We build motion axes for a large maker of desktop routers and laser cutters, who reopens our prices every spring.
We need one two-phase stepper motor with a NEMA 23 face to drive all of those axes.

1. Volume is 200,000 motors a year. The delivered price is at most €9.50 in the first year, and 3% less in each of the next two.
2. The face has four 5 mm holes on a 47.14 mm square and a pilot of 38.1 ±0.05 mm, 1.6 mm high. Our M4 cap screws, with 7 mm heads, go in from the motor's side. Apart from the leads, nothing may stand outside a 57 mm square.
3. There is 62 mm of room behind the mounting face. The motor rides on a moving gantry, so it may weigh 0.8 kg at most.
4. Our pulley needs an 8 mm shaft, 0 to 0.012 mm under size, 22 mm long, with a flat 7.5 mm across and 20 mm long.
5. It makes 200 steps a turn and holds 1.2 N m at 3 A a phase. Our chopper drivers run on 24 to 48 V. Rapid moves reach 1,000 rpm, where less torque is accepted.
6. The belt pulls 75 N across the shaft, 20 mm from the face. A push of 15 N along the shaft must not shift it.
7. It may stand at full current for hours, bolted to metal, in air of -10 to 50 °C and board dust (IP40).
8. Four flying leads leave at one side, without a plug. A tug on them during fitting must not reach their joints.
9. The maker is a small-motor works. It can't fill plastic walls thinner than 0.8 mm, and its line has time to measure and pick one part per motor.

---

**Fifty teeth in a 57 mm square**

Two hundred steps a turn from two phases means fifty magnetic periods. A plain magnet rotor would need a hundred poles, each about 1.1 mm wide on a 35 mm rotor, and I can't magnetise that cleanly. A toothed iron rotor without a magnet makes the steps but wastes current on holding. So I take the hybrid: one axially magnetised ring between two cores of fifty teeth, turned half a tooth against each other.

The stator has eight poles. Poles 45° apart are 6.25 tooth pitches of 7.2° apart, so neighbours stand a quarter pitch out of step. That gives 1.8° a step. Every second pole belongs to one phase, with alternating polarity.

For 1.2 N m with both phases at 3 A, the magnet must link 1.2 / (√2 × 50 × 3) = 5.7 mWb-turns with each phase. Four coils of 29 turns make 116 turns, so each coil must see its flux swing by ±49 µWb. I estimate 1.3 N m cold and 1.26 N m hot from a 32 mm stack, still to be tested. The 62 mm of room would allow 38 mm of stack, but that is twelve more stator sheets in every motor, and the price doesn't allow iron that the rating doesn't need.

A tubular housing would be the usual body. With a 1.5 mm wall inside 57 mm, the stack shrinks to 54 mm and the yoke behind the slots to 1.8 mm. Each pole is 5.6 mm wide and sends its flux both ways, so the yoke wants about 2.8 mm. I leave the housing out. The stack is the body, 55.8 mm square with a 2.7 mm yoke, clamped between two 12 mm bells by four M3 x 50 screws. Its corners are hollowed, which leaves 4.0 mm of radius round each mounting axis for a cap head of 3.5 mm radius.

Sheets are M400-50A, 0.5 mm thick. At 1,000 rpm the iron sees 833 Hz, and 0.35 mm sheet would run cooler, but it takes 91 sheets a stack against 64. Only rapid moves reach that speed, so price wins. A progressive die cuts the rotor sheets from the stator's middle, so one strip feeds both. Half-sheared pegs lock each sheet to the next. The last sheet of each stack is pierced, so its outer face stays flat: one hole and one slot grip two pegs, and the other pegs stand clear.

**Keeping 0.08 mm open**

Torque needs a small air gap. I set 0.08 mm between a bore honed to 35 mm and a rotor ground to 34.84 mm. The tie screws can't centre the bells, because their 3.4 mm holes leave 0.2 mm round an M3 screw. Instead, each bell's hub ends in a 34.99 mm spigot that enters the bore by 1.2 mm. Spigot and bearing seat are turned in one chucking, within a 0.025 mm position band. Fits, run-out, heat, belt pull and the magnet's pull add up to 0.072 mm at worst. That leaves only 0.008 mm.

A plain bush would spend its running clearance out of this gap, so the shaft runs in two 608 ball bearings of class P5. Their centres are 42.5 mm apart, and the belt pulls 25.5 mm before the front one. The front bearing carries 75 × 68 / 42.5 = 120 N and the rear one 45 N. The shaft bends with 1.9 N m at the front bearing, 38 MPa in 8 mm of 303 stainless. The 7.7 mm groove beside the core sees 36 MPa before its notch effect. The rear bearing's 45 N, 36 mm behind the front seam, puts at most 45 × 36 / 32 = 51 N on a pair of tie screws.

A wave washer behind the rear bearing pushes the rotor forward with 30 N, twice the 15 N push. Lengths vary: the die adds or drops a sheet, so the stack and both cores each hold ±0.25 mm, or ±0.75 mm together. Here I spend the one picked part: a shim of 0.2 to 1.8 mm, 1 mm nominal.

The cores are pressed on a knurl, each up to a collar 3.1 mm long. The 3 mm magnet sits round that collar in epoxy and never feels the press. It is neodymium. Ferrite has about a third of the remanence, and the ring can't grow much beyond 32.5 mm, because the teeth are rooted at 32.84 mm.

**Copper through a 1.9 mm mouth**

Ready-wound bobbins would be quick, but they can't pass over pole shoes that are far wider than the pole bodies. A stator split into segments would allow them, and would put eight joints into a bore that has to be round. So a needle winds each coil in place through a 1.9 mm slot mouth.

Moulded insulators of PA6-GF30 line the slots from both ends. One mould serves both. The walls are 1.1 mm at the root, and the draft leaves 0.8 mm at the tip, which is the maker's limit. In each slot's corner a boss, 2.5 mm wide and reaching 1.6 mm into the slot, has holes for two terminal pins. At 2.4 mm and 1.4 mm it would thin to 0.76 mm round the tops of the holes and to 0.7 mm under them. The two holes are 2.6 mm apart, because at 2.8 mm the boss would touch the coils. So the nearest turns pass it at 0.09 mm.

Each pole gets 29 turns of 0.6 mm wire. A phase has about 10.8 m, or 10.8 × 0.0172 / 0.283 = 0.66 ohm, and 0.73 ohm with tracks and leads. Two phases give off 2 × 3² × 0.73 = 13 W cold and up to 19 W with the copper at 130 °C, through stack, bells and flange. At 1,000 rpm each phase already generates 2π × 833 × 5.7 mWb = 30 V. More turns of thinner wire would raise that and cost speed.

Sixteen coil ends spliced by hand are labour that I can't pay for. The winder wraps them on sixteen square pins in the rear insulator, and a ring-shaped board drops over the pins and joins the coils. The leads run on the board's far side, away from the copper. Two cable ties strap them to it, so a tug goes through ties, board and pins and not into the solder pads. A silicone grommet, squeezed between rear bell and stack, grips them on the way out.

**Bells, assembly and service**

At this volume the bells are die-cast in A380. They are painted first and turned afterwards, so the turned seats and faces come out bare. Milling them from plate would turn about half of the metal into chips.

The stack leaves the die, is painted outside and honed. Insulators, pins, coils, board and grommet follow. The rotor is pressed together, ground between the shaft's centres, and given its moulded spacers and bearings. Shim and washer go into the rear bell, then the stator, the rotor, the front bell and four screws from the front. The magnet is magnetised last, so the rotor gathers no chips and isn't drawn to the bore on its way in. There is no service inside; the motor is replaced whole.

**Against the brief**

1. Price: not costed. Before release a costing has to show €9.50, then €9.22 and €8.94. The missing housing, rotor sheets from the stator's waste, one insulator mould, 0.5 mm sheet and the joint board serve it.
2. Face: met. The holes are 5 mm on 47.14 mm, the pilot is 38.1 ±0.05 mm and 1.6 mm high, and the body is 56.4 mm square. M4 heads pass with 0.5 mm to spare.
3. Length: met, 56 mm. Mass: met by estimate, about 0.7 kg without leads, against 0.8 kg. Each metre of the four leads adds 0.03 kg.
4. Shaft: met. It is 8 mm, ground 0 to 0.012 mm under, and 22 mm long, with a flat 7.5 mm across and 20 mm long.
5. Steps: met, 200. Holding torque: to be tested; the hot estimate is only 5% above the rating. If it falls short, the stack must grow into the 6 mm left. Speed: to be tested; I expect about half the torque at 1,000 rpm. But a 24 V supply lies below the 30 V generated there, so the torque at 24 V has yet to be worked out from the coils' inductance.
6. Belt pull: met for shaft strength, at 38 MPa in bending and 43 MPa with the holding torque added. The groove's 42 MPa, even if its notch triples them, stay below 130 MPa, against about 240 MPa of fatigue strength. The air gap stays open by 0.008 mm on paper and needs a loaded test. Push: met, 30 N against 15 N.
7. Heat: to be tested. I expect a rise below 80 K, so up to 130 °C in the coils. Enamel (155 °C) and magnet (150 °C) bear that, but leads and ties are good for 125 °C and must stay cooler than the copper. Unless they prove to, both need a 150 °C grade. Dust: to be tested. The seams close metal to metal, and a 1 mm wire that enters beside the shaft stops at a bearing. If that counts as entry, the 10.5 mm shaft holes must shrink below 10 mm.
8. Leads: four, without a plug, met. Tug: to be tested.
9. Plastic walls: met in PA6-GF30. The slot liners keep 0.8 mm, and the insulator's bosses keep 0.81 mm round the pin holes and 0.9 mm under them. The silicone grommet has 0.5 mm between its lead holes; I must ask the maker if it can fill that, or space them 2.4 mm apart in a wider grommet and notch. Picked parts: met, one shim.

There is no brake, so without current only the small detent torque holds an axis. On an upright axis the router's spindle could then drop on a hand. Before the motor is released for such an axis, the machine needs a brake there that grips when the current goes. This need is missed, and the model lacks the brake. Behind the motor only 62 - 56 = 6 mm are left, too little for one. Its place on the axis, and its torque from the weight that hangs on the belt, still have to be worked out.

design.py (build123d, millimetres) builds the pieces and their assembly, and ends with product, the parts list, where each made piece names the folder of its shop programs. Its other words: bodies: what moves as one, the first standing still; joins: how the copies of a body hold; joints: a tree, each at 0 in the pose drawn; flexible: thin and springy; cables: drawn only; order: each copy with the way it comes from, and how far; show: about six seconds of the product at work; stands: false if it is held, hung or bolted down; mounted: what a wall, door or bench holds; in_place: wound, tied or threaded where it sits; yearly: how many are made in a year; spec: the ratings, loads, sizes and flows of such a product; drives: what moves each axis; tolerances: datums, sizes and fits that matter, by piece.

FILE: design.py
"""Two-phase hybrid stepper motor NEMA 23, 1.8 degrees a step, 3 A, 1.2 N m.

Each piece is built about the motor's axis z. In the motor, z counts rearward from the mounting face, and the leads leave at -x.
"""
import math
from functools import cache

from build123d import *


# Mounting face, NEMA 23
FRAME = 56.4
FLANGE_T = 5
FLANGE_R = 1.2
EDGE_BREAK = 0.3  # round the turned face and its screw pockets
MOUNT_PITCH = 47.14
MOUNT_D = 5
MOUNT_SINK = 5.8
PILOT_D = 38.1
PILOT_H = 1.6
PILOT_RELIEF = 0.15  # undercut at the pilot's root, so that a sharp-edged plate seats

# Body
BELL_L = 12
STACK_L = 32
STACK_TOL = 0.25  # the die gauges the strip and adds or drops a sheet, so that the stator and each core hold their height to this
STACK_W = 55.8
CORNER_AT = 19.1  # from the axis to the walls of a hollowed corner
FRONT_CORNER_AT = 18.8  # the front bell is hollowed further, which leaves a step at its seam
CORNER_R = 5.5
LOBE_R = 2
STACK_END = BELL_L + STACK_L
BODY_L = STACK_END + BELL_L

# Tie screws, M3 x 50 with the head of ISO 7045
TIE_X = 16
TIE_Y = 25.2
TIE_D = 3
TIE_L = 50
TIE_PITCH = 0.5
TIE_THREAD = 25
TIE_HOLE = 3.4
TIE_SINK = 3.6
HEAD_D = 5.6
HEAD_H = 2.4
POCKET_W = 7
POCKET_DEPTH = 2.8

# Bells
OUTER_DRAFT = 1
INNER_DRAFT = 2.5
FACE_STOCK = 0.5  # cast on, and turned off again
ROUND_STOCK = 0.3
CAST_FILLET = 1
ROOM_AT = 26.2  # from the axis to the eight walls round the coil ends
ROOM_R = 2
FRONT_FLOOR = 3.5
REAR_FLOOR = 3
SPIGOT_H = 1.2  # the hub's end centres the bell in the stator bore
SPIGOT_PLAY = 0.01
SPIGOT_RELIEF = 0.2
SEAT_PLAY = 0.007  # the middle of H6: the outer rings slide
SEAT_POSITION = 0.025  # to the spigot, which is turned in the same chucking
RECESS_D = 17  # clears the inner ring
RECESS_DEPTH = 0.5
SHAFT_HOLE = 10.5
CORED_D = 4.4  # mounting holes as cast
LEAD_IN = 0.3

# Laminations
SHEET = 0.5
BORE = 35
# At worst the rotor stands 0.072 off centre: spigot 0.012, seat's position 0.013, seat's play 0.010, bore and rotor sizes 0.006, run-out of the P5 rings 0.005
# and of the rotor 0.005, warm seats 0.007, and bearings and shaft giving way to the rated side load 0.009 and to the magnet's pull 0.005.
AIR_GAP = 0.08  # between honed and ground tooth tips
POLES = 8
POLE_TEETH = 6
ROTOR_TEETH = 50  # four steps a tooth: 200 steps of 1.8 degrees
TOOTH_GAP = 1.35  # leaves teeth of 0.385 of the pitch
STATOR_TOOTH_H = 0.8
ROTOR_TOOTH_H = 1
STATOR_FLANK = 8  # teeth widen toward their roots
ROTOR_FLANK = 16
POLE_W = 5.6
SHOE_AT = 20.2  # from the axis to a pole shoe's back, at the pole body; the neck behind the gaps is as wide as the teeth that it feeds
TIP_AT = 19.4  # and at the slot's mouth
YOKE_AT = 25.2  # from the axis to the bottom of a slot
MOUTH = 1.9  # lets the winding needle through
DIMPLE_D = 2  # half-sheared pegs lock each sheet to the next
DIMPLE_H = 0.3
DIMPLE_GRIP = 0.04  # the die's button is this much wider than its punch, and so the peg than the pit
DIMPLE_PLAY = 0.4  # in the end sheet, along its slot and across its clearance holes
ROTOR_DIMPLES = 5
ROTOR_DIMPLE_AT = 11
CORE_L = 12.5
CORE_BORE = 8.5
INDEX_D = 2  # two holes take the pins of the rotor press
INDEX_AT = 12
ROTOR_D = BORE - 2 * AIR_GAP
TOOTH_PITCH = 360 / ROTOR_TEETH
STEP = TOOTH_PITCH / 4
INDEX_ANGLE = 3 * TOOTH_PITCH - STEP  # a quarter pitch off a tooth: with one core turned over, the same pins set the two half a tooth apart
POLE_PITCH = 360 / POLES
STATOR_SHEETS = round(STACK_L / SHEET)
CORE_SHEETS = round(CORE_L / SHEET)

# Rotor
MAGNET_D = 32.5
MAGNET_BORE = 10
MAGNET_T = 3
MAGNET_PLAY = 0.1  # filled with epoxy; the press never bears on the magnet
COLLAR_D = 9.8  # both cores stop on it, and it centres the magnet
COLLAR_L = MAGNET_T + MAGNET_PLAY
SHAFT_D = 8  # the output end is ground to this, or up to 0.012 under
SHAFT_OUT = 22
SHAFT_END = 55
SHAFT_CHAMFER = 0.5
FLAT_ACROSS = 7.5
FLAT_L = 20
FLAT_LEAN = 28
KNURL_GRIP = 0.06  # over the ridges, which are ground to size after knurling
KNURL_LEAD = 0.25
JOURNAL_GRIP = 0.001  # the middle of j5
JOURNAL_AT = 1  # the front bearing slides up to here
CENTRE_D = 1.6
RUNOUT_W = 1.1
RUNOUT_D = 7.7
UNDERCUT_D = 8.2  # on both sides of the collar
SPACER_D = 11.5  # bears on the inner ring only
SPACER_BORE = 8.2
ROTOR_CLEAR = 0.5  # to the front hub, which leaves 1 to the rear one, or 0.25 with the lowest stack and the highest cores
ROTOR_L = 2 * CORE_L + COLLAR_L
ROTOR_AT = BELL_L + SPIGOT_H + ROTOR_CLEAR
MAGNET_AT = ROTOR_AT + CORE_L

# Ball bearings 608-ZZ, class P5, clearance C3, and their preload
BEARING_D = 22
BEARING_W = 7
INNER_RING_D = 12.5
OUTER_RING_BORE = 13
SHIELD_BORE = 12
SHIELD_T = 0.4
SHIELD_PLAY = 0.04
FRONT_BEARING_AT = 2
REAR_BEARING_AT = 44.5
WAVE_OD = 21.6
WAVE_ID = 17.8
WAVE_T = 0.3
WAVE_H = 1.2  # as fitted; 2.06 free, so it pushes with 30 N, twice the rated thrust
SHIM_OD = 21.8  # DIN 988: 22 d12
SHIM_ID = 16
SHIM_T = 1  # picked from 0.2 to 1.8 to suit the measured stack and rotor
FRONT_SPACER_L = ROTOR_AT - FRONT_BEARING_AT - BEARING_W
REAR_SPACER_L = REAR_BEARING_AT - ROTOR_AT - ROTOR_L
WAVE_AT = REAR_BEARING_AT + BEARING_W
REAR_SEAT = BODY_L - WAVE_AT - WAVE_H - SHIM_T

# Insulators
LINER_PLAY = 0.05
LINER_T = 1.1  # at the root; the draft leaves 0.8 at the tip, the least that fills
LINER_L = 15.7  # two of them don't meet in the lowest stack
LINER_DRAFT = 0.5
LINER_MOUTH = 2.2
LINER_R = 0.3
CAP_T = 0.9  # on the stack's end face, under the end turns
CAP_R = 0.8
CHEEK_H = 5  # the flanges before and behind each coil, on which the board lies
CHEEK_AT = 20.2  # from the axis to the inner flange's coil side
CHEEK_T = 1
CHEEK_LAP = 0.2  # it stands this far on its pole shoe
RING_AT = 25.8
BACK_T = 0.9  # the outer flange; the coil's start runs in between it and the end turns
BACK_W = 8
BOSS_D = 2.5  # one boss in each slot's corner holds two terminal pins; the draft leaves 0.81 round the tops of their holes
BOSS_H = 2.3
BOSS_FOOT = 1.6  # how far it reaches into the slot, which leaves 0.9 under the pin holes
LINER_AT = YOKE_AT - LINER_PLAY - LINER_T

# Terminal pins, in the rear insulator
PIN_W = 0.64  # square, so that its edges hold the wraps
PIN_EDGE = 0.05
PIN_L = 7.5
PIN_POINT = 0.2  # leads it into the boss and into the board
PIN_SEAT = 0.8  # the pin's four edges cut 0.03 into this round hole, which doesn't strain the boss all round
PIN_DEPTH = 3
PIN_AT = 25.3  # along the slot's middle, beyond the needle's way
PIN_PITCH = 2.6  # keeps the bosses 0.09 clear of the nearest turns

# Coils: four in series make a phase of 0.73 ohm, with tracks and leads. They fill the slots up to the needle's way
TURNS = 29
ROWS = (5, 5, 6, 6, 6, 6)  # in each layer; the shoe's sloping back leaves room for one more from the third on
WIRE_D = 0.6
ENAMEL = 0.04
WIRE_PITCH = WIRE_D + ENAMEL
WIRE_BEND = 1.1
WRAPS = 2  # each end is wrapped round its pin
WRAP_AT = 2.9
WRAP_PITCH = 0.75
WRAP_BEND = 0.66
START_AT = 6.5  # from the pole's middle to where the coil's start drops from its pin to the cap
WRAP_R = (PIN_SEAT + WIRE_PITCH) / 2

# Joint board, grommet and leads
BOARD_T = 0.8
BOARD_AT = 25.5
BOARD_BORE = 37.6
BOARD_R = 2
PIN_HOLE = 1.1
LEAD_D = 1.8  # 20 AWG
LEAD_PITCH = 2.1
LEAD_LANE = 21  # the leads part in two pairs, which turn on R 5.5 or more and follow this circle on the board's top
PAD_ANGLES = (51, 36.5)  # from the grommet to the solder pads of a pair's inner and outer lead
STRAP_W = 1.8  # a cable tie straps each pair to the board
STRAP_T = 0.8
STRAP_BITE = 0.1  # into the leads' jackets
STRAP_HEAD = (3, 2.8, 2.4)  # lies under the board, between two coils
STRAP_SLOT = (1.1, 2.9)
GROMMET_W = 10
GROMMET_H = 8.5
GROMMET_T = 2
GROMMET_R = 2
GROMMET_SQUEEZE = 0.95  # moulded this much taller than its notch; the tie screws press it between bell and stack
GROMMET_HOLE = 1.6  # grips the lead
GROMMET_FLARE = 25  # wider inside, so that a pull on the leads wedges it
GROMMET_FACE = FRAME / 2 - 0.2
LEAD_H = CHEEK_H + BOARD_T + LEAD_D / 2
GROMMET_HOLE_H = LEAD_H + GROMMET_SQUEEZE * (LEAD_H / GROMMET_H - 0.5)  # as moulded; squeezed, the holes are level with the leads on the board
STRAP_SPAN = 2 * (LEAD_D - STRAP_BITE)

# The hank of leads: two laps wound round each other
HANK = [(-53, 64, 41), (-62, 68, 42), (-71, 68, 38), (-79, 66, 32), (-86, 61, 26), (-92, 56, 18), (-93, 48, 11), (-88, 40, 6), (-78, 35, 6), (-65, 34, 10), (-55, 38, 15), (-48, 44, 20), (-45, 54, 24), (-46, 59, 33)]
APPROACH = [(-36, 50.5, 29), (-44, 50.5, 30), (-52, 54, 31), (-58, 61, 32), (-65, 68, 33)]
LAP_OFFSET = 2.2
LAP_TWISTS = 3.5
LEAD_LAY = 60  # length of one twist of the four leads

ON_Z = (Align.CENTER, Align.CENTER, Align.MIN)
TIE_PLACES = [(i * TIE_X, j * TIE_Y) for i in (-1, 1) for j in (-1, 1)]
MOUNT_PLACES = [(i * MOUNT_PITCH / 2, j * MOUNT_PITCH / 2) for i in (-1, 1) for j in (-1, 1)]
STATOR_DIMPLE_PLACES = [(y, x) for x, y in reversed(TIE_PLACES)]
LEAD_ROW = [(1.5 - k) * LEAD_PITCH for k in range(4)]
STRAP_ANGLES = [180 + side * POLE_PITCH / 2 for side in (-1, 1)]


def tan(degrees):
    return math.tan(math.radians(degrees))


def turned(point, degrees):
    """A point of the plane, turned about the axis."""
    c, s = math.cos(math.radians(degrees)), math.sin(math.radians(degrees))
    return (point[0] * c - point[1] * s, point[0] * s + point[1] * c)


ROTOR_DIMPLE_PLACES = [turned((ROTOR_DIMPLE_AT, 0), 360 * k / ROTOR_DIMPLES) for k in range(ROTOR_DIMPLES)]
INDEX_PLACES = [turned((side * INDEX_AT, 0), INDEX_ANGLE) for side in (-1, 1)]
COIL_PINS = [turned((PIN_AT, -side * PIN_PITCH / 2), side * POLE_PITCH / 2) for side in (-1, 1)]  # start and finish of the first coil
PIN_PLACES = [turned(pin, k * POLE_PITCH) for k in range(POLES) for pin in COIL_PINS]
STATOR_GAP_ANGLES = [p * POLE_PITCH + (k - POLE_TEETH / 2) * TOOTH_PITCH for p in range(POLES) for k in range(1, POLE_TEETH)]


def body_outline(width, corner=CORNER_AT):
    """The square with four hollowed corners that stack and bells share."""
    with BuildSketch() as outline:
        Rectangle(width, width)
        with GridLocations(width, width, 2, 2):
            RectangleRounded(width - 2 * corner, width - 2 * corner, CORNER_R, mode=Mode.SUBTRACT)
        fillet([v for v in outline.vertices() if max(abs(v.X), abs(v.Y)) > width / 2 - 0.01], LOBE_R)
    return outline.sketch


def octagon(apothem, radius):
    with BuildSketch() as eight:
        RegularPolygon(apothem, POLES, major_radius=False, rotation=POLE_PITCH / 2)
        fillet(eight.vertices(), radius)
    return eight.sketch


def half_section(points):
    """A profile of (radius, z) points, ready to revolve."""
    with BuildSketch(Plane.XZ) as section:
        Polygon(*points, align=None)
    return section.sketch


# ---------------------------------------------------------------- bells: outer face at z = 0, rim at z = BELL_L

RIM_CAST = BELL_L + FACE_STOCK
HUB_END = BELL_L + SPIGOT_H
SPIGOT_D = BORE - SPIGOT_PLAY
SEAT_D = BEARING_D + SEAT_PLAY


def bell_room(floor):
    """The ring-shaped hollow that takes the coil ends."""
    with BuildPart() as room:
        extrude(Plane.XY.offset(RIM_CAST) * octagon(ROOM_AT, ROOM_R), amount=floor - RIM_CAST, taper=INNER_DRAFT)
        fillet(room.edges().group_by(Axis.Z)[0], CAST_FILLET)
    return room.part


def bell_hub(floor):
    """The hub as cast, standing on the floor of the hollow."""
    top = HUB_END + FACE_STOCK
    tip = SPIGOT_D / 2 + ROUND_STOCK
    root = tip + (top - floor) * tan(INNER_DRAFT)
    with BuildPart() as hub:
        with BuildSketch(Plane.XZ) as section:
            Polygon((0, floor - 1), (root + 2, floor - 1), (root + 2, floor), (root, floor), (tip, top), (0, top), align=None)
            fillet(section.vertices().sort_by_distance((root, floor, 0))[0], CAST_FILLET)
        revolve(axis=Axis.Z)
    return hub.part


def bell_core(seat, face):
    """Bearing pocket and shaft hole as cast."""
    top, low = HUB_END + FACE_STOCK, seat + FACE_STOCK
    mouth, hole = SEAT_D / 2 - ROUND_STOCK, SHAFT_HOLE / 2 - ROUND_STOCK
    corner = mouth - (top - low) * tan(INNER_DRAFT)
    with BuildPart() as core:
        with BuildSketch(Plane.XZ) as section:
            Polygon((0, face), (hole - (low - face) * tan(2 * INNER_DRAFT), face), (hole, low), (corner, low), (mouth, top), (0, top), align=None)
            fillet(section.vertices().sort_by_distance((corner, low, 0))[0], CAST_FILLET)
        revolve(axis=Axis.Z)
    return core.part


def bell_inside_cut(seat, face):
    """What the lathe takes off in one chucking: rim, spigot, bearing seat, recess and shaft hole."""
    spigot, bore, top = SPIGOT_D / 2, SEAT_D / 2, HUB_END + 2 * FACE_STOCK
    return half_section([
        (0, face), (SHAFT_HOLE / 2, face), (SHAFT_HOLE / 2, seat - RECESS_DEPTH), (RECESS_D / 2, seat - RECESS_DEPTH), (RECESS_D / 2, seat),
        (bore, seat), (bore, HUB_END - LEAD_IN), (bore + LEAD_IN, HUB_END),
        (spigot - LEAD_IN, HUB_END), (spigot, HUB_END - LEAD_IN), (spigot, BELL_L - SPIGOT_RELIEF),
        (ROOM_AT - 2, BELL_L - SPIGOT_RELIEF), (ROOM_AT - 2, BELL_L), (FRAME, BELL_L), (FRAME, top), (0, top)])


def screw_pockets():
    """Four pockets for the screw heads, open to the flange's edge."""
    with BuildPart() as pockets:
        with BuildSketch(Plane.XY.offset(-FACE_STOCK)):
            with GridLocations(2 * TIE_X, 2 * TIE_Y + POCKET_W, 2, 2):
                SlotCenterToCenter(POCKET_W, POCKET_W, rotation=90)
        extrude(amount=FACE_STOCK + POCKET_DEPTH, taper=INNER_DRAFT)
        fillet(pockets.edges().group_by(Axis.Z)[-1], CAST_FILLET / 2)
    return pockets.part


def cored_holes():
    with BuildPart() as pins:
        with Locations(*[(x, y, -FACE_STOCK) for x, y in MOUNT_PLACES]):
            Cone(CORED_D / 2, CORED_D / 2 - (FLANGE_T + FACE_STOCK) * tan(2 * INNER_DRAFT), FLANGE_T + FACE_STOCK, align=ON_Z)
    return pins.part


@cache
def front_casting():
    with BuildPart() as bell:
        with BuildSketch(Plane.XY.offset(-FACE_STOCK)):
            RectangleRounded(FRAME, FRAME, FLANGE_R)
        extrude(amount=FACE_STOCK + FLANGE_T, taper=OUTER_DRAFT)
        extrude(Plane.XY.offset(-FACE_STOCK) * body_outline(FRAME, FRONT_CORNER_AT), amount=FACE_STOCK + RIM_CAST, taper=OUTER_DRAFT)
        with BuildSketch(Plane.XY.offset(-FACE_STOCK)):
            Circle(PILOT_D / 2 + FACE_STOCK)
        extrude(amount=FACE_STOCK - PILOT_H, taper=2 * INNER_DRAFT)
        add(bell_room(FRONT_FLOOR), mode=Mode.SUBTRACT)
        add(bell_hub(FRONT_FLOOR))
        add([bell_core(FRONT_BEARING_AT, -PILOT_H), screw_pockets(), cored_holes()], mode=Mode.SUBTRACT)
    return bell.part


def make_front_bell():
    pilot = PILOT_D / 2
    with BuildPart() as bell:
        add(front_casting())
        revolve(bell_inside_cut(FRONT_BEARING_AT, -PILOT_H), Axis.Z, mode=Mode.SUBTRACT)
        face = half_section([(pilot - LEAD_IN, -PILOT_H), (pilot, LEAD_IN - PILOT_H), (pilot, -4 * PILOT_RELIEF), (pilot - PILOT_RELIEF, -2 * PILOT_RELIEF),
                             (pilot - PILOT_RELIEF, 0), (FRAME, 0), (FRAME, -PILOT_H)])
        revolve(face, Axis.Z, mode=Mode.SUBTRACT)
        chamfer(bell.faces().filter_by(Plane.XY).sort_by_distance((FRAME / 2, 0, 0))[0].outer_wire().edges(), EDGE_BREAK)
        with Locations(Plane.XY.reverse()):
            with Locations(*MOUNT_PLACES):
                CounterSinkHole(MOUNT_D / 2, MOUNT_SINK / 2, FLANGE_T, counter_sink_angle=90)
            with Locations(*TIE_PLACES):
                Hole(TIE_HOLE / 2)
    return bell.part


def lead_notch(inner, outer, bottom, top):
    """The wedge that the grommet fills, between two distances from the axis and two heights over the notch's floor."""
    with BuildPart() as wedge:
        for out in (inner, outer):
            half = GROMMET_W / 2 + (GROMMET_FACE - out) * tan(GROMMET_FLARE)
            low, high = (half + (z - GROMMET_H) * tan(INNER_DRAFT) for z in (bottom, top))
            with BuildSketch(Plane.YZ.offset(-out)) as section:
                Polygon((-low, bottom), (low, bottom), (high, top), (-high, top), align=None)
                fillet(section.vertices().group_by(Axis.Y)[0], GROMMET_R)
        loft(ruled=True)
    return wedge.part


def rear_notch():
    return Pos(0, 0, BELL_L - GROMMET_H) * lead_notch(ROOM_AT - 2, FRAME / 2 + 2, 0, GROMMET_H + FACE_STOCK)


@cache
def rear_casting():
    with BuildPart() as bell:
        extrude(Plane.XY.offset(RIM_CAST) * body_outline(FRAME), amount=-RIM_CAST, taper=OUTER_DRAFT)
        fillet(bell.edges().group_by(Axis.Z)[0], CAST_FILLET / 2)
        add([bell_room(REAR_FLOOR), rear_notch()], mode=Mode.SUBTRACT)
        add(bell_hub(REAR_FLOOR))
        add(bell_core(REAR_SEAT, 0), mode=Mode.SUBTRACT)
    return bell.part


def make_rear_bell():
    with BuildPart() as bell:
        add(rear_casting())
        revolve(bell_inside_cut(REAR_SEAT, 0), Axis.Z, mode=Mode.SUBTRACT)  # open behind the shaft
        with Locations(*[(x, y, BELL_L) for x, y in TIE_PLACES]):
            CounterSinkHole(TIE_D / 2, TIE_SINK / 2, counter_sink_angle=90)  # M3, tapped through
    return bell.part


def make_grommet():
    with BuildPart() as grommet:
        add(lead_notch(GROMMET_FACE - GROMMET_T, GROMMET_FACE, -GROMMET_SQUEEZE / 2, GROMMET_H + GROMMET_SQUEEZE / 2))
        with BuildSketch(Plane.YZ.offset(-GROMMET_FACE)):
            with Locations(*[(y, GROMMET_H - GROMMET_HOLE_H) for y in LEAD_ROW]):
                Circle(GROMMET_HOLE / 2)
        extrude(amount=GROMMET_T, mode=Mode.SUBTRACT)
    return grommet.part


# ---------------------------------------------------------------- laminations

def next_side(*points):
    """The points of a slot's side along the first pole, mirrored onto the second."""
    return [turned((x, -y), POLE_PITCH) for x, y in reversed(points)]


def shoe_back(inset):
    """The line of a pole shoe's back, set in from the iron: a point on it and its direction."""
    tip, root = Vector(turned((TIP_AT, -MOUTH / 2), POLE_PITCH / 2)), Vector(SHOE_AT, POLE_W / 2)
    back = (tip - root).normalized()
    return root + Vector(back.Y, -back.X) * inset, back


def slot_side(inset=0.0):
    """One side of a winding slot, set in from the iron: the shoe's back, carried on to the slot's middle, then pole body and yoke."""
    root, back = shoe_back(inset)
    body = POLE_W / 2 + inset
    corner = root + back * ((body - root.Y) / back.Y)
    middle = root + back * ((root.X * tan(POLE_PITCH / 2) - root.Y) / (back.Y - back.X * tan(POLE_PITCH / 2)))
    return [(middle.X, middle.Y), (corner.X, corner.Y), (YOKE_AT - inset, body), (YOKE_AT - inset, (YOKE_AT - inset) * tan(POLE_PITCH / 2))]


def slot_outline():
    """A winding slot with its mouth, which starts inside the bore."""
    _, corner, yoke, apex = slot_side()
    mouth = [turned((r, -MOUTH / 2), POLE_PITCH / 2) for r in (BORE / 2 - 1, TIP_AT)]
    return [*mouth, corner, yoke, apex, *next_side(*mouth, corner, yoke)]


def tooth_gap(inner, outer):
    """The gap between two teeth, from the (radius, half width) of its two ends."""
    return [(inner[0], -inner[1]), (outer[0], -outer[1]), outer, inner]


def stator_gap():
    return tooth_gap(*[(BORE / 2 + h, TOOTH_GAP / 2 - h * tan(STATOR_FLANK)) for h in (-SHEET, STATOR_TOOTH_H)])


def rotor_gap(past=SHEET):
    return tooth_gap(*[(ROTOR_D / 2 + h, TOOTH_GAP / 2 + h * tan(ROTOR_FLANK)) for h in (-ROTOR_TOOTH_H, past)])


@cache
def stator_sheet():
    with BuildSketch() as sheet:
        add(body_outline(STACK_W))
        Circle(BORE / 2, mode=Mode.SUBTRACT)
        with PolarLocations(0, POLES):
            Polygon(*slot_outline(), align=None, mode=Mode.SUBTRACT)
        with Locations(*[Rot(0, 0, a) for a in STATOR_GAP_ANGLES]):
            Polygon(*stator_gap(), align=None, mode=Mode.SUBTRACT)
        with Locations(*TIE_PLACES):
            Circle(TIE_HOLE / 2, mode=Mode.SUBTRACT)
    return sheet.sketch


@cache
def rotor_sheet():
    with BuildSketch() as sheet:
        Circle(ROTOR_D / 2)
        with PolarLocations(0, ROTOR_TEETH, TOOTH_PITCH / 2):
            Polygon(*rotor_gap(), align=None, mode=Mode.SUBTRACT)
        Circle(CORE_BORE / 2, mode=Mode.SUBTRACT)
        with Locations(*INDEX_PLACES):
            Circle(INDEX_D / 2, mode=Mode.SUBTRACT)
    return sheet.sketch


def dimpled(sheet, places):
    """A sheet with pegs above and pits below."""
    with BuildPart() as lamination:
        extrude(sheet, amount=SHEET)
        with Locations(*[(x, y, SHEET) for x, y in places]):
            Cylinder((DIMPLE_D + DIMPLE_GRIP) / 2, DIMPLE_H, align=ON_Z)
        with Locations(*places):
            Cylinder(DIMPLE_D / 2, DIMPLE_H, align=ON_Z, mode=Mode.SUBTRACT)
    return lamination.part


def peg_seats(places):
    """How an end sheet takes the pegs: a hole grips the first, a slot in line with it grips the farthest by its flanks, and the others stand clear."""
    hole = places[0]
    far = max(places, key=lambda place: round(math.dist(place, hole), 3))
    along = (Vector(far) - Vector(hole)).normalized() * DIMPLE_PLAY / 2
    return hole, [tuple(Vector(far) + along * side)[:2] for side in (-1, 1)], [place for place in places if place not in (hole, far)]


def pierced(sheet, places):
    """The last sheet of a stack, whose outer face stays flat."""
    hole, slot, clear = peg_seats(places)
    with BuildPart() as lamination:
        extrude(sheet, amount=SHEET)
        with Locations(hole):
            Hole(DIMPLE_D / 2)
        with BuildSketch():
            SlotArc(Edge.make_line(*slot), DIMPLE_D)
        extrude(amount=SHEET, mode=Mode.SUBTRACT)
        with Locations(*clear):
            Hole((DIMPLE_D + DIMPLE_PLAY) / 2)
    return lamination.part


def make_stator_lamination():
    return dimpled(stator_sheet(), STATOR_DIMPLE_PLACES)


def make_stator_end_lamination():
    return pierced(stator_sheet(), STATOR_DIMPLE_PLACES)


def make_rotor_lamination():
    return dimpled(rotor_sheet(), ROTOR_DIMPLE_PLACES)


def make_rotor_end_lamination():
    return pierced(rotor_sheet(), ROTOR_DIMPLE_PLACES)


# ---------------------------------------------------------------- insulator, coil and joint board

def liner_section():
    """The wall that lines one slot, open toward the mouth."""
    with BuildSketch() as liner:
        for inset, mode in ((LINER_PLAY, Mode.ADD), (LINER_PLAY + LINER_T, Mode.SUBTRACT)):
            middle, corner, yoke, apex = slot_side(inset)
            with BuildSketch(mode=mode) as room:
                Polygon(middle, corner, yoke, apex, *next_side(corner, yoke), align=None)
                fillet(room.vertices(), LINER_R)
        with Locations(Rot(0, 0, POLE_PITCH / 2) * Pos(TIP_AT, 0)):
            Rectangle(4 * LINER_T, LINER_MOUTH, mode=Mode.SUBTRACT)
    return liner.sketch


def cheek_section():
    """The flange that stands over a pole shoe and keeps the coil out of the bore."""
    faces = []
    for inset, x in ((-CHEEK_LAP, CHEEK_AT - CHEEK_T), (LINER_PLAY + LINER_T, CHEEK_AT)):
        root, back = shoe_back(inset)
        faces.append([(x, root.Y + back.Y * (x - root.X) / back.X), slot_side(inset)[0]])
    with BuildSketch() as cheek:
        side = faces[0] + faces[1][::-1]
        Polygon(*[(x, -y) for x, y in side], *reversed(side), align=None)
        with Locations(*[Rot(0, 0, a * POLE_PITCH / 2) * Pos(TIP_AT, 0) for a in (-1, 1)]):
            Rectangle(4 * LINER_T, LINER_MOUTH, mode=Mode.SUBTRACT)
    return cheek.sketch


def boss_section():
    with BuildSketch() as boss:
        with Locations(Rot(0, 0, POLE_PITCH / 2) * Pos(PIN_AT, 0)):
            SlotCenterToCenter(PIN_PITCH, BOSS_D, rotation=90)
    return boss.sketch


def make_insulator():
    """z = 0 lies on the stack; the liners reach down into its slots."""
    half = POLE_W / 2 + LINER_PLAY + LINER_T
    with BuildPart() as sector:
        extrude(liner_section(), amount=LINER_L, dir=(0, 0, -1), taper=LINER_DRAFT)
        extrude(cheek_section(), amount=CHEEK_H, dir=(0, 0, 1), taper=LINER_DRAFT)
        with BuildSketch(Plane.YZ.offset(CHEEK_AT - CHEEK_T / 2)) as cap:
            Rectangle(2 * half, CAP_T, align=(Align.CENTER, Align.MIN))
            fillet(cap.vertices().group_by(Axis.Y)[-1], CAP_R)
        extrude(amount=YOKE_AT - CHEEK_AT)
        with BuildSketch():
            with Locations((RING_AT - BACK_T / 2, 0)):
                Rectangle(BACK_T, BACK_W)
        extrude(amount=CHEEK_H, taper=LINER_DRAFT)
        extrude(boss_section(), amount=BOSS_H, dir=(0, 0, 1), taper=OUTER_DRAFT)
        extrude(boss_section(), amount=BOSS_FOOT, dir=(0, 0, -1), taper=OUTER_DRAFT)
    with BuildPart() as insulator:
        extrude(octagon(RING_AT, ROOM_R), amount=CAP_T, taper=LINER_DRAFT)
        extrude(octagon(LINER_AT, LINER_R), amount=CAP_T, mode=Mode.SUBTRACT)
        with PolarLocations(0, POLES):
            add(sector.part)
        with Locations(*[(x, y, BOSS_H) for x, y in PIN_PLACES]):
            Hole(PIN_SEAT / 2, PIN_DEPTH)
    return insulator.part


def wrap_corners(pin, side):
    """A coil's end climbs its pin. side: 1 if the wire comes to it along +y, -1 along -y."""
    square = [(-1, -1), (-1, 1), (1, 1), (1, -1)]
    corners = [Vector(*pin, STACK_L + WRAP_AT + (k + 1) // 4 * WRAP_PITCH) + Vector(square[k % 4]) * side * WRAP_R for k in range(4 * WRAPS + 2)]
    return [(corner, WRAP_BEND) for corner in corners[:-1]] + [(corners[-1] + (corners[-2] - corners[-1]) * 0.4, 0)]


def coil_corners():
    """The wire's way round the first pole, from the start pin to the finish pin: (corner, bend radius). The stack lies from z = 0 to STACK_L."""
    legs = [(row, layer) for layer, rows in enumerate(ROWS) for row in sorted(2 * list(range(rows)), reverse=bool(layer % 2))[bool(layer):]][:2 * TURNS]
    x = lambda row: LINER_AT - (row + 0.5) * WIRE_PITCH
    y = lambda layer: POLE_W / 2 + LINER_PLAY + LINER_T + (layer + 0.5) * WIRE_PITCH
    over = lambda layer: CAP_T + (layer + 0.5) * WIRE_PITCH
    bend = lambda layer: WIRE_BEND + layer * WIRE_PITCH
    way = wrap_corners(COIL_PINS[0], -1)[:0:-1]
    way += [(Vector(way[-1][0].X, -START_AT, STACK_L + z), WRAP_BEND) for z in (WRAP_AT, over(0))]
    for k, ((row, layer), (_, next_layer)) in enumerate(zip(legs, legs[1:] + legs[-1:])):
        side = -1 if k % 2 else 1  # forward through one slot, back through the other
        way += [(Vector(x(row), side * y(layer), STACK_L / 2 + end * (STACK_L / 2 + over(level))), bend(layer)) for end, level in ((side, layer), (-side, next_layer))]
    last = way[-1][0]
    return way + [(Vector(last.X, y(0), last.Z), WIRE_BEND)] + wrap_corners(COIL_PINS[1], 1)


def bend_lead(into, onward, radius):
    """How far before its corner a bend begins."""
    return radius * tan(into.get_angle(onward) / 2)


def make_coil():
    way = coil_corners()
    with BuildPart() as coil:
        with BuildLine() as wire:
            here = way[0][0]
            for (before, _), (corner, radius), (after, _) in zip(way, way[1:], way[2:]):
                into, onward = (corner - before).normalized(), (after - corner).normalized()
                lead = bend_lead(into, onward, radius)
                Line(here, corner - into * lead)
                here = corner + onward * lead
                TangentArc(corner - into * lead, here, tangent=into)
            Line(here, way[-1][0])
        with BuildSketch(Plane(way[0][0], z_dir=way[1][0] - way[0][0])):
            Circle(WIRE_D / 2)
        sweep(path=wire.wire())
    return coil.part


def lead_pad(k):
    """Lead k's circle on the board, and the angle from the grommet to its pad."""
    outer = abs(LEAD_ROW[k]) > LEAD_PITCH
    return LEAD_LANE + (outer - 0.5) * LEAD_D, -math.copysign(PAD_ANGLES[outer], LEAD_ROW[k])


def make_joint_board():
    with BuildPart() as board:
        with BuildSketch():
            add(octagon(BOARD_AT, BOARD_R))
            Circle(BOARD_BORE / 2, mode=Mode.SUBTRACT)
            with Locations(*[Rot(0, 0, a) * Pos(LEAD_LANE + side * (STRAP_SPAN + STRAP_SLOT[0]) / 2, 0) for a in STRAP_ANGLES for side in (-1, 1)]):
                SlotOverall(STRAP_SLOT[1], STRAP_SLOT[0], rotation=90, mode=Mode.SUBTRACT)
        extrude(amount=BOARD_T)
        with Locations(*PIN_PLACES):
            Hole(PIN_HOLE / 2)
    return board.part


# ---------------------------------------------------------------- shaft and spacers

KNURL_D = CORE_BORE + KNURL_GRIP
JOURNAL_D = SHAFT_D + JOURNAL_GRIP


def make_shaft():
    """z = 0 in the mounting face; the flat looks to -y."""
    r, c = SHAFT_D / 2, SHAFT_CHAMFER
    with BuildPart() as shaft:
        with Locations((0, 0, -SHAFT_OUT)):
            Cylinder(r, SHAFT_OUT + JOURNAL_AT, align=ON_Z)
        with Locations((0, 0, JOURNAL_AT)):
            Cylinder(JOURNAL_D / 2, SHAFT_END - JOURNAL_AT, align=ON_Z)
        ends = shaft.edges().filter_by(GeomType.CIRCLE).sort_by(Axis.Z)
        chamfer([ends[0], ends[-1]], c)
        with Locations((0, 0, ROTOR_AT)):
            Cylinder(KNURL_D / 2, ROTOR_L, align=ON_Z)
        chamfer(shaft.edges().filter_by(GeomType.CIRCLE).group_by(SortBy.RADIUS)[-1], KNURL_LEAD)
        with Locations((0, 0, MAGNET_AT)):
            Cylinder(COLLAR_D / 2, COLLAR_L, align=ON_Z)
        with BuildSketch(Plane.XZ):
            for root, start, length in ((RUNOUT_D, ROTOR_AT, ROTOR_L), (UNDERCUT_D, MAGNET_AT, COLLAR_L)):
                with Locations((root / 2, start - RUNOUT_W), (root / 2, start + length)):
                    Rectangle(r, RUNOUT_W, align=Align.MIN)
        revolve(axis=Axis.Z, mode=Mode.SUBTRACT)
        with Locations(Pos(0, 0, -SHAFT_OUT), Pos(0, 0, SHAFT_END) * Rot(180, 0, 0)):
            Cone(CENTRE_D / 2, 0, CENTRE_D / 2 / tan(30), align=ON_Z, mode=Mode.SUBTRACT)
        with Locations((0, r - FLAT_ACROSS, -SHAFT_OUT)):
            Box(SHAFT_D, SHAFT_D, FLAT_L, align=(Align.CENTER, Align.MAX, Align.MIN), mode=Mode.SUBTRACT)
    return shaft.part


def spacer(length):
    with BuildPart() as sleeve:
        with BuildSketch():
            Circle(SPACER_D / 2)
        extrude(amount=length, taper=OUTER_DRAFT)
        Cone(SPACER_BORE / 2 + length * tan(LINER_DRAFT), SPACER_BORE / 2, length, align=ON_Z, mode=Mode.SUBTRACT)
        chamfer(sleeve.edges().group_by(Axis.Z)[0].sort_by(SortBy.RADIUS)[0], LEAD_IN)
    return sleeve.part


def make_front_spacer():
    return spacer(FRONT_SPACER_L)


def make_rear_spacer():
    return spacer(REAR_SPACER_L)


# ---------------------------------------------------------------- bought parts

def ring(outside, inside, height, edge=0.0):
    with BuildPart() as part:
        with BuildSketch():
            Circle(outside / 2)
            Circle(inside / 2, mode=Mode.SUBTRACT)
        extrude(amount=height)
        if edge:
            chamfer(part.edges().filter_by(GeomType.CIRCLE).group_by(SortBy.RADIUS)[-1], edge)
    return part.part


def make_magnet():
    return ring(MAGNET_D, MAGNET_BORE, MAGNET_T, LEAD_IN)


def make_inner_ring():
    with BuildPart() as inner:
        add(ring(SHIELD_BORE - 2 * SHIELD_PLAY, SHAFT_D, BEARING_W))
        with Locations((0, 0, SHIELD_T + SHIELD_PLAY)):
            add(ring(INNER_RING_D, SHAFT_D, BEARING_W - 2 * (SHIELD_T + SHIELD_PLAY)))
    return inner.part


def make_outer_ring():
    """With its two shields, which run in the inner ring's shoulders."""
    with BuildPart() as outer:
        add(ring(BEARING_D, SHIELD_BORE, BEARING_W, LEAD_IN))
        with Locations((0, 0, SHIELD_T)):
            Cylinder(OUTER_RING_BORE / 2, BEARING_W - 2 * SHIELD_T, align=ON_Z, mode=Mode.SUBTRACT)
    return outer.part


def make_shim():
    return ring(SHIM_OD, SHIM_ID, SHIM_T)


def make_wave_washer():
    rise = (WAVE_H - WAVE_T) / 2
    rims = [Edge.make_spline([(*turned((d / 2, 0), a), rise + rise * math.cos(math.radians(3 * a))) for a in range(0, 360, 10)], periodic=True) for d in (WAVE_ID, WAVE_OD)]
    with BuildPart() as washer:
        extrude(Face.make_surface_from_curves(*rims), amount=WAVE_T, dir=(0, 0, 1))
    return washer.part


def make_terminal_pin():
    with BuildPart() as pin:
        Box(PIN_W, PIN_W, PIN_L, align=ON_Z)
        chamfer(pin.edges().filter_by(Plane.XY), PIN_POINT)
        with BuildSketch():
            RectangleRounded(PIN_W, PIN_W, PIN_EDGE)
        extrude(amount=PIN_L, mode=Mode.INTERSECT)
    return pin.part


def make_cable_tie():
    """Drawn closed round the board and a pair of leads, its tail cut off. z = 0 is the board's underside."""
    high = BOARD_T + LEAD_D - STRAP_BITE
    with BuildPart() as tie:
        with BuildSketch(Plane.XZ):
            for wall, mode in ((STRAP_T, Mode.ADD), (0, Mode.SUBTRACT)):
                with BuildSketch(mode=mode) as loop:
                    with Locations((0, high / 2)):
                        Rectangle(STRAP_SPAN + 2 * wall, high + 2 * wall)
                    if wall:
                        fillet(loop.vertices().group_by(Axis.Y)[0].sort_by(Axis.X)[0], wall)
                    fillet(loop.vertices().group_by(Axis.Y)[-1], LEAD_D / 2 - STRAP_BITE + wall)
        extrude(amount=STRAP_W / 2, both=True)
        with Locations((STRAP_SPAN / 2 + 1.5 * STRAP_T, 0, 0)):
            Box(*STRAP_HEAD, align=(Align.MAX, Align.CENTER, Align.MAX))
        fillet(tie.edges().group_by(Axis.Z)[0], STRAP_T / 2)
    return tie.part


def make_tie_screw():
    """ISO 7045, cross recess H1."""
    r, rim, crown, tip = TIE_D / 2, 1.1, 1.6, 0.35
    recess, arm, deep = 3, 0.7, 1.7
    with BuildPart() as screw:
        with BuildSketch(Plane.XZ):
            with BuildLine():
                Polyline((crown, HEAD_H), (0, HEAD_H), (0, -TIE_L), (r - tip, -TIE_L), (r, tip - TIE_L), (r, 0), (HEAD_D / 2, 0), (HEAD_D / 2, rim))
                RadiusArc((HEAD_D / 2, rim), (crown, HEAD_H), -HEAD_H)
            make_face()
        revolve(axis=Axis.Z)
        for plane in (Plane.XZ, Plane.YZ):
            with BuildSketch(plane):
                Polygon((-arm / 2, HEAD_H - deep), (arm / 2, HEAD_H - deep), (recess / 2, HEAD_H), (-recess / 2, HEAD_H), align=None)
            extrude(amount=arm / 2, both=True, mode=Mode.SUBTRACT)
    return screw.part



AXIS_H = FRAME / 2
MOTOR = Location((0, 0, AXIS_H), (-90, 0, 0))
ROTOR = MOTOR * Rot(0, 0, -FLAT_LEAN)
OVER = Rot(180, 0, 0)


def at(z):
    return Pos(0, 0, z)


def world(x, y, z):
    return [round(v, 2) for v in (MOTOR * Pos(x, y, z)).position]


def lead_inside(k):
    """Lead k from its pad along the board, under its tie, round one bend and through the grommet: (point, direction)."""
    (lane, pad), y, wall = lead_pad(k), abs(LEAD_ROW[k]), GROMMET_FACE - GROMMET_T
    side = math.copysign(1, LEAD_ROW[k])
    radius = (wall ** 2 + y ** 2 - lane ** 2) / (2 * (lane - y))
    swing = math.degrees(math.atan2(wall, y + radius))
    spots = [(turned((-lane, 0), -a), turned((0, -1), -a), LEAD_H) for a in (abs(pad), (abs(pad) + POLE_PITCH / 2) / 2, POLE_PITCH / 2)]
    for share in (1, 0.75, 0.5, 0.25, 0):
        u, v = turned((0, -radius), share * swing)
        spots.append(((u - wall, v + y + radius), turned((-1, 0), share * swing), GROMMET_HOLE_H + (LEAD_H - GROMMET_HOLE_H) * math.sin(share * math.pi / 2) ** 2))
    spots.append(((-GROMMET_FACE - 1, y), (-1, 0), GROMMET_HOLE_H))
    return [(world(p[0], side * p[1], STACK_END + h), [round(way[0], 3), 0, round(-side * way[1], 3)]) for p, way, h in spots]


def lead_way(k):
    """Lead k: out of the motor, then twisted with the others and twice round the hank."""
    hank, steps = Edge.make_spline([Vector(p) for p in HANK], periodic=True), 21
    middle = sum((Vector(p) for p in HANK), Vector()) / len(HANK)
    normal = (hank @ 0 - middle).cross(hank @ 0.25 - middle).normalized()
    laps = []
    for i in range(4, 2 * steps - 1):
        t = i / steps
        out, turn = (hank % (t % 1)).cross(normal).normalized(), 2 * math.pi * LAP_TWISTS * t
        laps.append(hank @ (t % 1) + (out * math.cos(turn) + normal * math.sin(turn)) * LAP_OFFSET)
    bundle = Edge.make_spline([Vector(p) for p in APPROACH] + laps)
    way = [["stator", *spot] for spot in lead_inside(k)]
    count = round(bundle.length / 6)
    for i in range(count + 1):
        side = (bundle % (i / count)).cross(normal).normalized()
        turn = 2 * math.pi * (i / count * bundle.length / LEAD_LAY + (0.5, 0.75, 0.25, 0)[k])
        spot = bundle @ (i / count) + (side * math.cos(turn) + side.cross(bundle % (i / count)) * math.sin(turn)) * LEAD_D / math.sqrt(2)
        way.append(["stator", [round(v, 2) for v in spot]])
    return way

if __name__ == "__main__":
    stator_lamination, rotor_lamination, rotor_end = make_stator_lamination(), make_rotor_lamination(), make_rotor_end_lamination()
    insulator, coil, screw = make_insulator(), make_coil(), make_tie_screw()
    inner_ring, outer_ring, pin, cable_tie = make_inner_ring(), make_outer_ring(), make_terminal_pin(), make_cable_tie()
    cores = [ROTOR * at(ROTOR_AT), ROTOR * at(ROTOR_AT + ROTOR_L) * Rot(0, 0, 2 * INDEX_ANGLE) * OVER]
    assembly = Compound(children=[
        MOTOR * make_front_bell(),  # Front bell-1
        MOTOR * at(BODY_L) * OVER * make_rear_bell(),  # Rear bell-1
        *[MOTOR * at(BELL_L + k * SHEET) * stator_lamination for k in range(STATOR_SHEETS - 1)],  # Stator lamination
        MOTOR * at(STACK_END - SHEET) * make_stator_end_lamination(),  # Stator end lamination-1
        MOTOR * at(BELL_L) * OVER * insulator,  # Insulator-1
        MOTOR * at(STACK_END) * insulator,  # Insulator-2
        *[MOTOR * Rot(0, 0, k * POLE_PITCH) * Pos(x, y, STACK_END + BOSS_H - PIN_DEPTH) * pin for k in range(POLES) for x, y in COIL_PINS],  # Terminal pin
        *[MOTOR * at(BELL_L) * Rot(0, 0, k * POLE_PITCH) * coil for k in range(POLES)],  # Coil
        MOTOR * at(STACK_END + CHEEK_H) * make_joint_board(),  # Joint board-1
        *[MOTOR * Rot(0, 0, a) * Pos(LEAD_LANE, 0, STACK_END + CHEEK_H) * cable_tie for a in STRAP_ANGLES],  # Cable tie
        MOTOR * at(STACK_END + GROMMET_H) * OVER * make_grommet(),  # Grommet-1
        *[MOTOR * Pos(x, y, POCKET_DEPTH) * OVER * screw for x, y in TIE_PLACES],  # Tie screw
        ROTOR * make_shaft(),  # Shaft-1
        *[core * at(k * SHEET) * rotor_lamination for core in cores for k in range(CORE_SHEETS - 1)],  # Rotor lamination
        *[core * at(CORE_L - SHEET) * rotor_end for core in cores],  # Rotor end lamination
        ROTOR * at(MAGNET_AT) * make_magnet(),  # Rotor magnet-1
        ROTOR * at(ROTOR_AT) * OVER * make_front_spacer(),  # Front spacer-1
        ROTOR * at(ROTOR_AT + ROTOR_L) * make_rear_spacer(),  # Rear spacer-1
        *[ROTOR * at(z) * inner_ring for z in (FRONT_BEARING_AT, REAR_BEARING_AT)],  # Bearing inner ring
        *[MOTOR * at(z) * outer_ring for z in (FRONT_BEARING_AT, REAR_BEARING_AT)],  # Bearing outer ring
        MOTOR * at(WAVE_AT) * make_wave_washer(),  # Wave washer-1
        MOTOR * at(WAVE_AT + WAVE_H) * make_shim(),  # Shim-1
    ])


def copies(name, count, first=1):
    return [f"{name}-{k}" for k in range(first, first + count)]


def put(names, way, travel):
    return {"put": names, "from": way, "travel": travel}


def stacked(sheets, way):
    """Sheets are stacked one on the other in the die, as punched, until the stack has its height."""
    return [{"put": sheets[:1]}] + [put([sheet], way, 2) for sheet in sheets[1:]]


FRONT, REAR = [0, -1, 0], [0, 1, 0]
STACK = copies("Stator lamination", STATOR_SHEETS - 1) + ["Stator end lamination-1"]
CORES = [copies("Rotor lamination", CORE_SHEETS - 1, 1 + k * (CORE_SHEETS - 1)) + [f"Rotor end lamination-{k + 1}"] for k in range(2)]
COILS = copies("Coil", POLES)
PINS = copies("Terminal pin", len(PIN_PLACES))
CABLE_TIES = copies("Cable tie", len(STRAP_ANGLES))
BEARING = "ball bearing 608-ZZ, 8 x 22 x 7, class P5, clearance C3"  # the j5 journal takes 0.006 of its 0.008 to 0.023 when warm
ELECTRICAL_STEEL = "electrical steel M400-50A"

product = {
    "name": "NEMA 23 hybrid stepper motor",
    "yearly": 200000,
    "pieces": {
        "Front bell": {"folder": "front_bell", "material": "aluminium A380", "finish": "aluminium", "inside": "black paint"},  # painted black, then turned: only the mounting face and the rim of the pilot are bright
        "Rear bell": {"folder": "rear_bell", "material": "aluminium A380", "finish": "black paint"},
        "Stator lamination": {"folder": "stator_lamination", "material": ELECTRICAL_STEEL, "finish": "black paint"},  # the stack is painted as one, outside only
        "Stator end lamination": {"folder": "stator_end_lamination", "material": ELECTRICAL_STEEL, "finish": "black paint"},
        "Rotor lamination": {"folder": "rotor_lamination", "material": ELECTRICAL_STEEL, "finish": "steel"},
        "Rotor end lamination": {"folder": "rotor_end_lamination", "material": ELECTRICAL_STEEL, "finish": "steel"},
        "Insulator": {"folder": "insulator", "material": "PA6-GF30", "finish": "white plastic"},
        "Coil": {"folder": "coil", "material": "copper", "finish": "copper", "flexible": True},
        "Joint board": {"folder": "joint_board", "material": "FR4", "finish": "green plastic"},
        "Grommet": {"folder": "grommet", "material": "silicone", "finish": "#9aa39e plastic"},
        "Shaft": {"folder": "shaft", "material": "stainless steel 303", "finish": "stainless steel"},
        "Front spacer": {"folder": "front_spacer", "material": "PA6-GF30", "finish": "black plastic"},
        "Rear spacer": {"folder": "rear_spacer", "material": "PA6-GF30", "finish": "white plastic"},
        "Rotor magnet": {"bought": f"ring magnet {MAGNET_D} x {MAGNET_BORE} x {MAGNET_T}, magnetised along, neodymium N38SH, 150 C", "material": "neodymium magnet", "finish": "nickel", "grams": 16.9},
        "Bearing inner ring": {"bought": BEARING, "material": "bearing steel 100Cr6", "finish": "steel", "grams": 3.5},
        "Bearing outer ring": {"bought": BEARING, "material": "bearing steel 100Cr6", "finish": "steel", "grams": 8.5},
        "Wave washer": {"bought": "wave spring washer for bearing 608, 21.6 x 17.8 x 0.3, 30 N", "material": "spring steel", "finish": "blackened steel", "grams": 0.277, "flexible": True},
        "Shim": {"bought": f"shim ring DIN 988, 16 x 22 x {SHIM_T}, steel", "material": "steel strip, cold rolled", "finish": "steel", "grams": 1.35},
        "Terminal pin": {"bought": f"square terminal pin {PIN_W} x {PIN_W} x {PIN_L}, pointed, tinned", "material": "phosphor bronze", "finish": "tin", "grams": 0.03},
        "Cable tie": {"bought": f"cable tie {STRAP_W} x 71, heat-stabilised nylon, 36 N, 125 C", "material": "pa66", "finish": "natural white nylon", "grams": 0.05},
        "Tie screw": {"bought": f"long pan head screw M{TIE_D} x {TIE_L}, cross recess, GB/T 818, 4.8, with thread lock", "material": "cold-heading steel C10C", "finish": "zinc steel", "grams": 2.6,
                      "threads": [{"male": True, "d": TIE_D, "pitch": TIE_PITCH, "from": [0, 0, -TIE_L], "to": [0, 0, TIE_THREAD - TIE_L]}]},
    },
    "bodies": {
        "stator": ["Front bell-1"],
        "rotor": ["Shaft-1", *CORES[0], *CORES[1], "Rotor magnet-1", "Front spacer-1", "Rear spacer-1", *copies("Bearing inner ring", 2)],
    },
    "joins": [
        *[[a, b, "press"] for sheets in (STACK, *CORES) for a, b in zip(sheets, sheets[1:])],  # dimples
        *[[sheet, "Shaft-1", "press"] for core in CORES for sheet in core[:-int(RUNOUT_W / SHEET)]],  # on the straight knurl; the last sheets lie over the undercut
        ["Rotor magnet-1", CORES[0][-1], "glue"],  # epoxy, 155 C; shut in between the cores, and magnetised only in the finished motor
        *[[inner, "Shaft-1", "press"] for inner in copies("Bearing inner ring", 2)],
        *[[pin, "Insulator-2", "press"] for pin in PINS],  # the insulators need no join to the stack: the coils are wound round them
        *[[COILS[k // 2], pin, "solder"] for k, pin in enumerate(PINS)],  # the iron's heat strips the enamel from the wraps
        *[[pin, "Joint board-1", "solder"] for pin in PINS],
        *[[tie, "Joint board-1", "tie"] for tie in CABLE_TIES],  # a pull on the leads goes through ties, board and pins into the stator, and not into their pads
    ],
    "joints": [{"name": "shaft", "type": "hinge", "on": "stator", "moves": "rotor", "at": world(0, 0, 0), "axis": FRONT}],
    # All eight coils drive. With both phases at 3 A the iron holds 1.3 N m cold and 1.26 hot, for a rating of 1.2; the running torque falls with speed, to about half at 1000 rpm
    "drives": [{"joint": "shaft", "by": ["Coil-1", "Rotor magnet-1"], "rated": 1.2, "peak": 1.2, "speed": 6000, "brake": False}],
    # Supply: an outside chopper driver on 24 to 48 V DC; each of its two H-bridges holds one phase at 3 A (2.2 V at standstill).
    # Phase A: black (A+) and green (A-), coils 5, 7, 1, 3. Phase B: red (B+) and blue (B-), coils 6, 8, 2, 4. Leads are 20 AWG, good for 7 A, in XLPE for 125 C.
    # They lie on top of the joint board, which parts them from the coils, and their stripped ends are soldered flat along their pads.
    # There is no brake, encoder or fan; the machine's stop button cuts the driver.
    "cables": [{"d": LEAD_D, "finish": colour, "through": lead_way(k)} for k, colour in enumerate(("#1c56b0 plastic", "#12907a plastic", "black plastic", "#c4304a plastic"))],
    "order": [
        {"group": "board", "steps": [
            {"put": ["Joint board-1"]},  # with the four leads soldered on
            *[{"put": [tie], "in_place": "tied"} for tie in CABLE_TIES],
        ]},
        {"group": "stator", "steps": [
            *stacked(STACK, REAR),  # then the stack's outside is painted, and its bore honed through all sheets at once
            put(["Insulator-1"], FRONT, 20),
            put(["Insulator-2"], REAR, 20),
            put(PINS, REAR, 10),
            *[{"put": [coil], "in_place": "wound"} for coil in COILS],  # the winder wraps the start pin, lays the turns, wraps the finish pin and cuts the wire
            put(["@board"], REAR, 10),
            put(["Grommet-1"], [-1, 0, 0], 10),  # slid up the leads
        ]},
        {"group": "front core", "steps": stacked(CORES[0], REAR)},
        {"group": "rear core", "steps": stacked(CORES[1], FRONT)},
        {"group": "rotor", "steps": [
            {"put": ["Shaft-1"]},
            put(["@front core"], FRONT, 55),
            put(["Rotor magnet-1"], REAR, 35),
            put(["@rear core"], REAR, 30),  # each core is pressed to the collar, on the index pins; then both are ground together between the shaft's centres
            put(["Front spacer-1"], FRONT, 40),
            put(["Rear spacer-1"], REAR, 20),
            put(["Bearing inner ring-1", "Bearing outer ring-1"], FRONT, 35),
            put(["Bearing inner ring-2", "Bearing outer ring-2"], REAR, 15),
        ]},
        {"put": ["Rear bell-1"]},
        put(["Shim-1"], FRONT, 15),
        put(["Wave washer-1"], FRONT, 15),
        put(["@stator"], FRONT, 15),
        put(["@rotor"], FRONT, 55),
        put(["Front bell-1"], FRONT, 40),
        put(copies("Tie screw", 4), FRONT, 58),
    ],
    "show": [
        *[{"move": {"shaft": 10 * STEP * k}, "seconds": 0.3} for k in range(1, 6)],
        {"move": {"shaft": 810}, "seconds": 2.5, "steady": True},
        {"move": {"shaft": 0}, "seconds": 2},
    ],
    "stands": False,  # in use it is bolted to a machine by its flange
    "mounted": ["Front bell-1"],
    "tolerances": {
        "Front bell": {"general": "ISO 2768-mK", "datums": [[0, ROOM_AT + 1, BELL_L], [SPIGOT_D / 2, 0, BELL_L + SPIGOT_H / 2]],
                       "features": [{"at": [0, 0, FRONT_BEARING_AT + BEARING_W / 2], "d": SEAT_D, "size": [-0.007, 0.007], "position": SEAT_POSITION, "ra": 0.8},
                                    {"at": [SPIGOT_D / 2, 0, BELL_L + SPIGOT_H / 2], "size": "js6"},
                                    {"at": [PILOT_D / 2, 0, -PILOT_H / 2 - PILOT_RELIEF], "size": [-0.05, 0.05], "position": 0.075}]},
        "Rear bell": {"general": "ISO 2768-mK", "datums": [[0, ROOM_AT + 1, BELL_L], [SPIGOT_D / 2, 0, BELL_L + SPIGOT_H / 2]],
                      "features": [{"at": [0, 0, REAR_SEAT + BEARING_W / 2], "d": SEAT_D, "size": [-0.007, 0.007], "position": SEAT_POSITION, "ra": 0.8},
                                   {"at": [SPIGOT_D / 2, 0, BELL_L + SPIGOT_H / 2], "size": "js6"}]},
        "Shaft": {"general": "ISO 2768-fH", "datums": [[(KNURL_D + COLLAR_D) / 4, 0, MAGNET_AT], [JOURNAL_D / 2, 0, FRONT_BEARING_AT + BEARING_W / 2]],
                  "features": [*[{"at": [JOURNAL_D / 2, 0, z + BEARING_W / 2], "size": "js5", "ra": 0.4} for z in (FRONT_BEARING_AT, REAR_BEARING_AT)],
                               *[{"at": [KNURL_D / 2, 0, z], "size": "js7", "position": 0.01} for z in (ROTOR_AT + CORE_L / 2, ROTOR_AT + ROTOR_L - CORE_L / 2)],
                               {"at": [(KNURL_D + COLLAR_D) / 4, 0, MAGNET_AT + COLLAR_L], "place": 0.03}]},
        # Tooth tips are gauged on the honed stack and on the ground rotor, whose run-out to the journals is 0.01 at most
        **{name: {"features": [{"at": [*turned((BORE / 2, 0), TOOTH_PITCH / 2), SHEET / 2], "size": "JS5"}]} for name in ("Stator lamination", "Stator end lamination")},
        **{name: {"features": [{"at": [ROTOR_D / 2, 0, SHEET / 2], "size": "js5", "position": 0.01}]} for name in ("Rotor lamination", "Rotor end lamination")},
    },
    "spec": {
        "size": [FRAME, BODY_L + SHAFT_OUT, FRAME], "grams": 680, "mates": [["Front bell-1", "NEMA 23"]],
        "volts": 24, "watts": 16, "ip": 40, "rpm": 1000, "celsius": [-10, 50],
        "loads": [{"on": "Shaft-1", "newtons": 75, "way": [0, 0, -1], "at": world(0, 0, -FLAT_L)}, {"on": "Shaft-1", "newtons": 15, "way": REAR, "at": world(0, 0, -SHAFT_OUT)},
                  {"joint": "shaft", "newton_metres": 1.2}],
    },
}
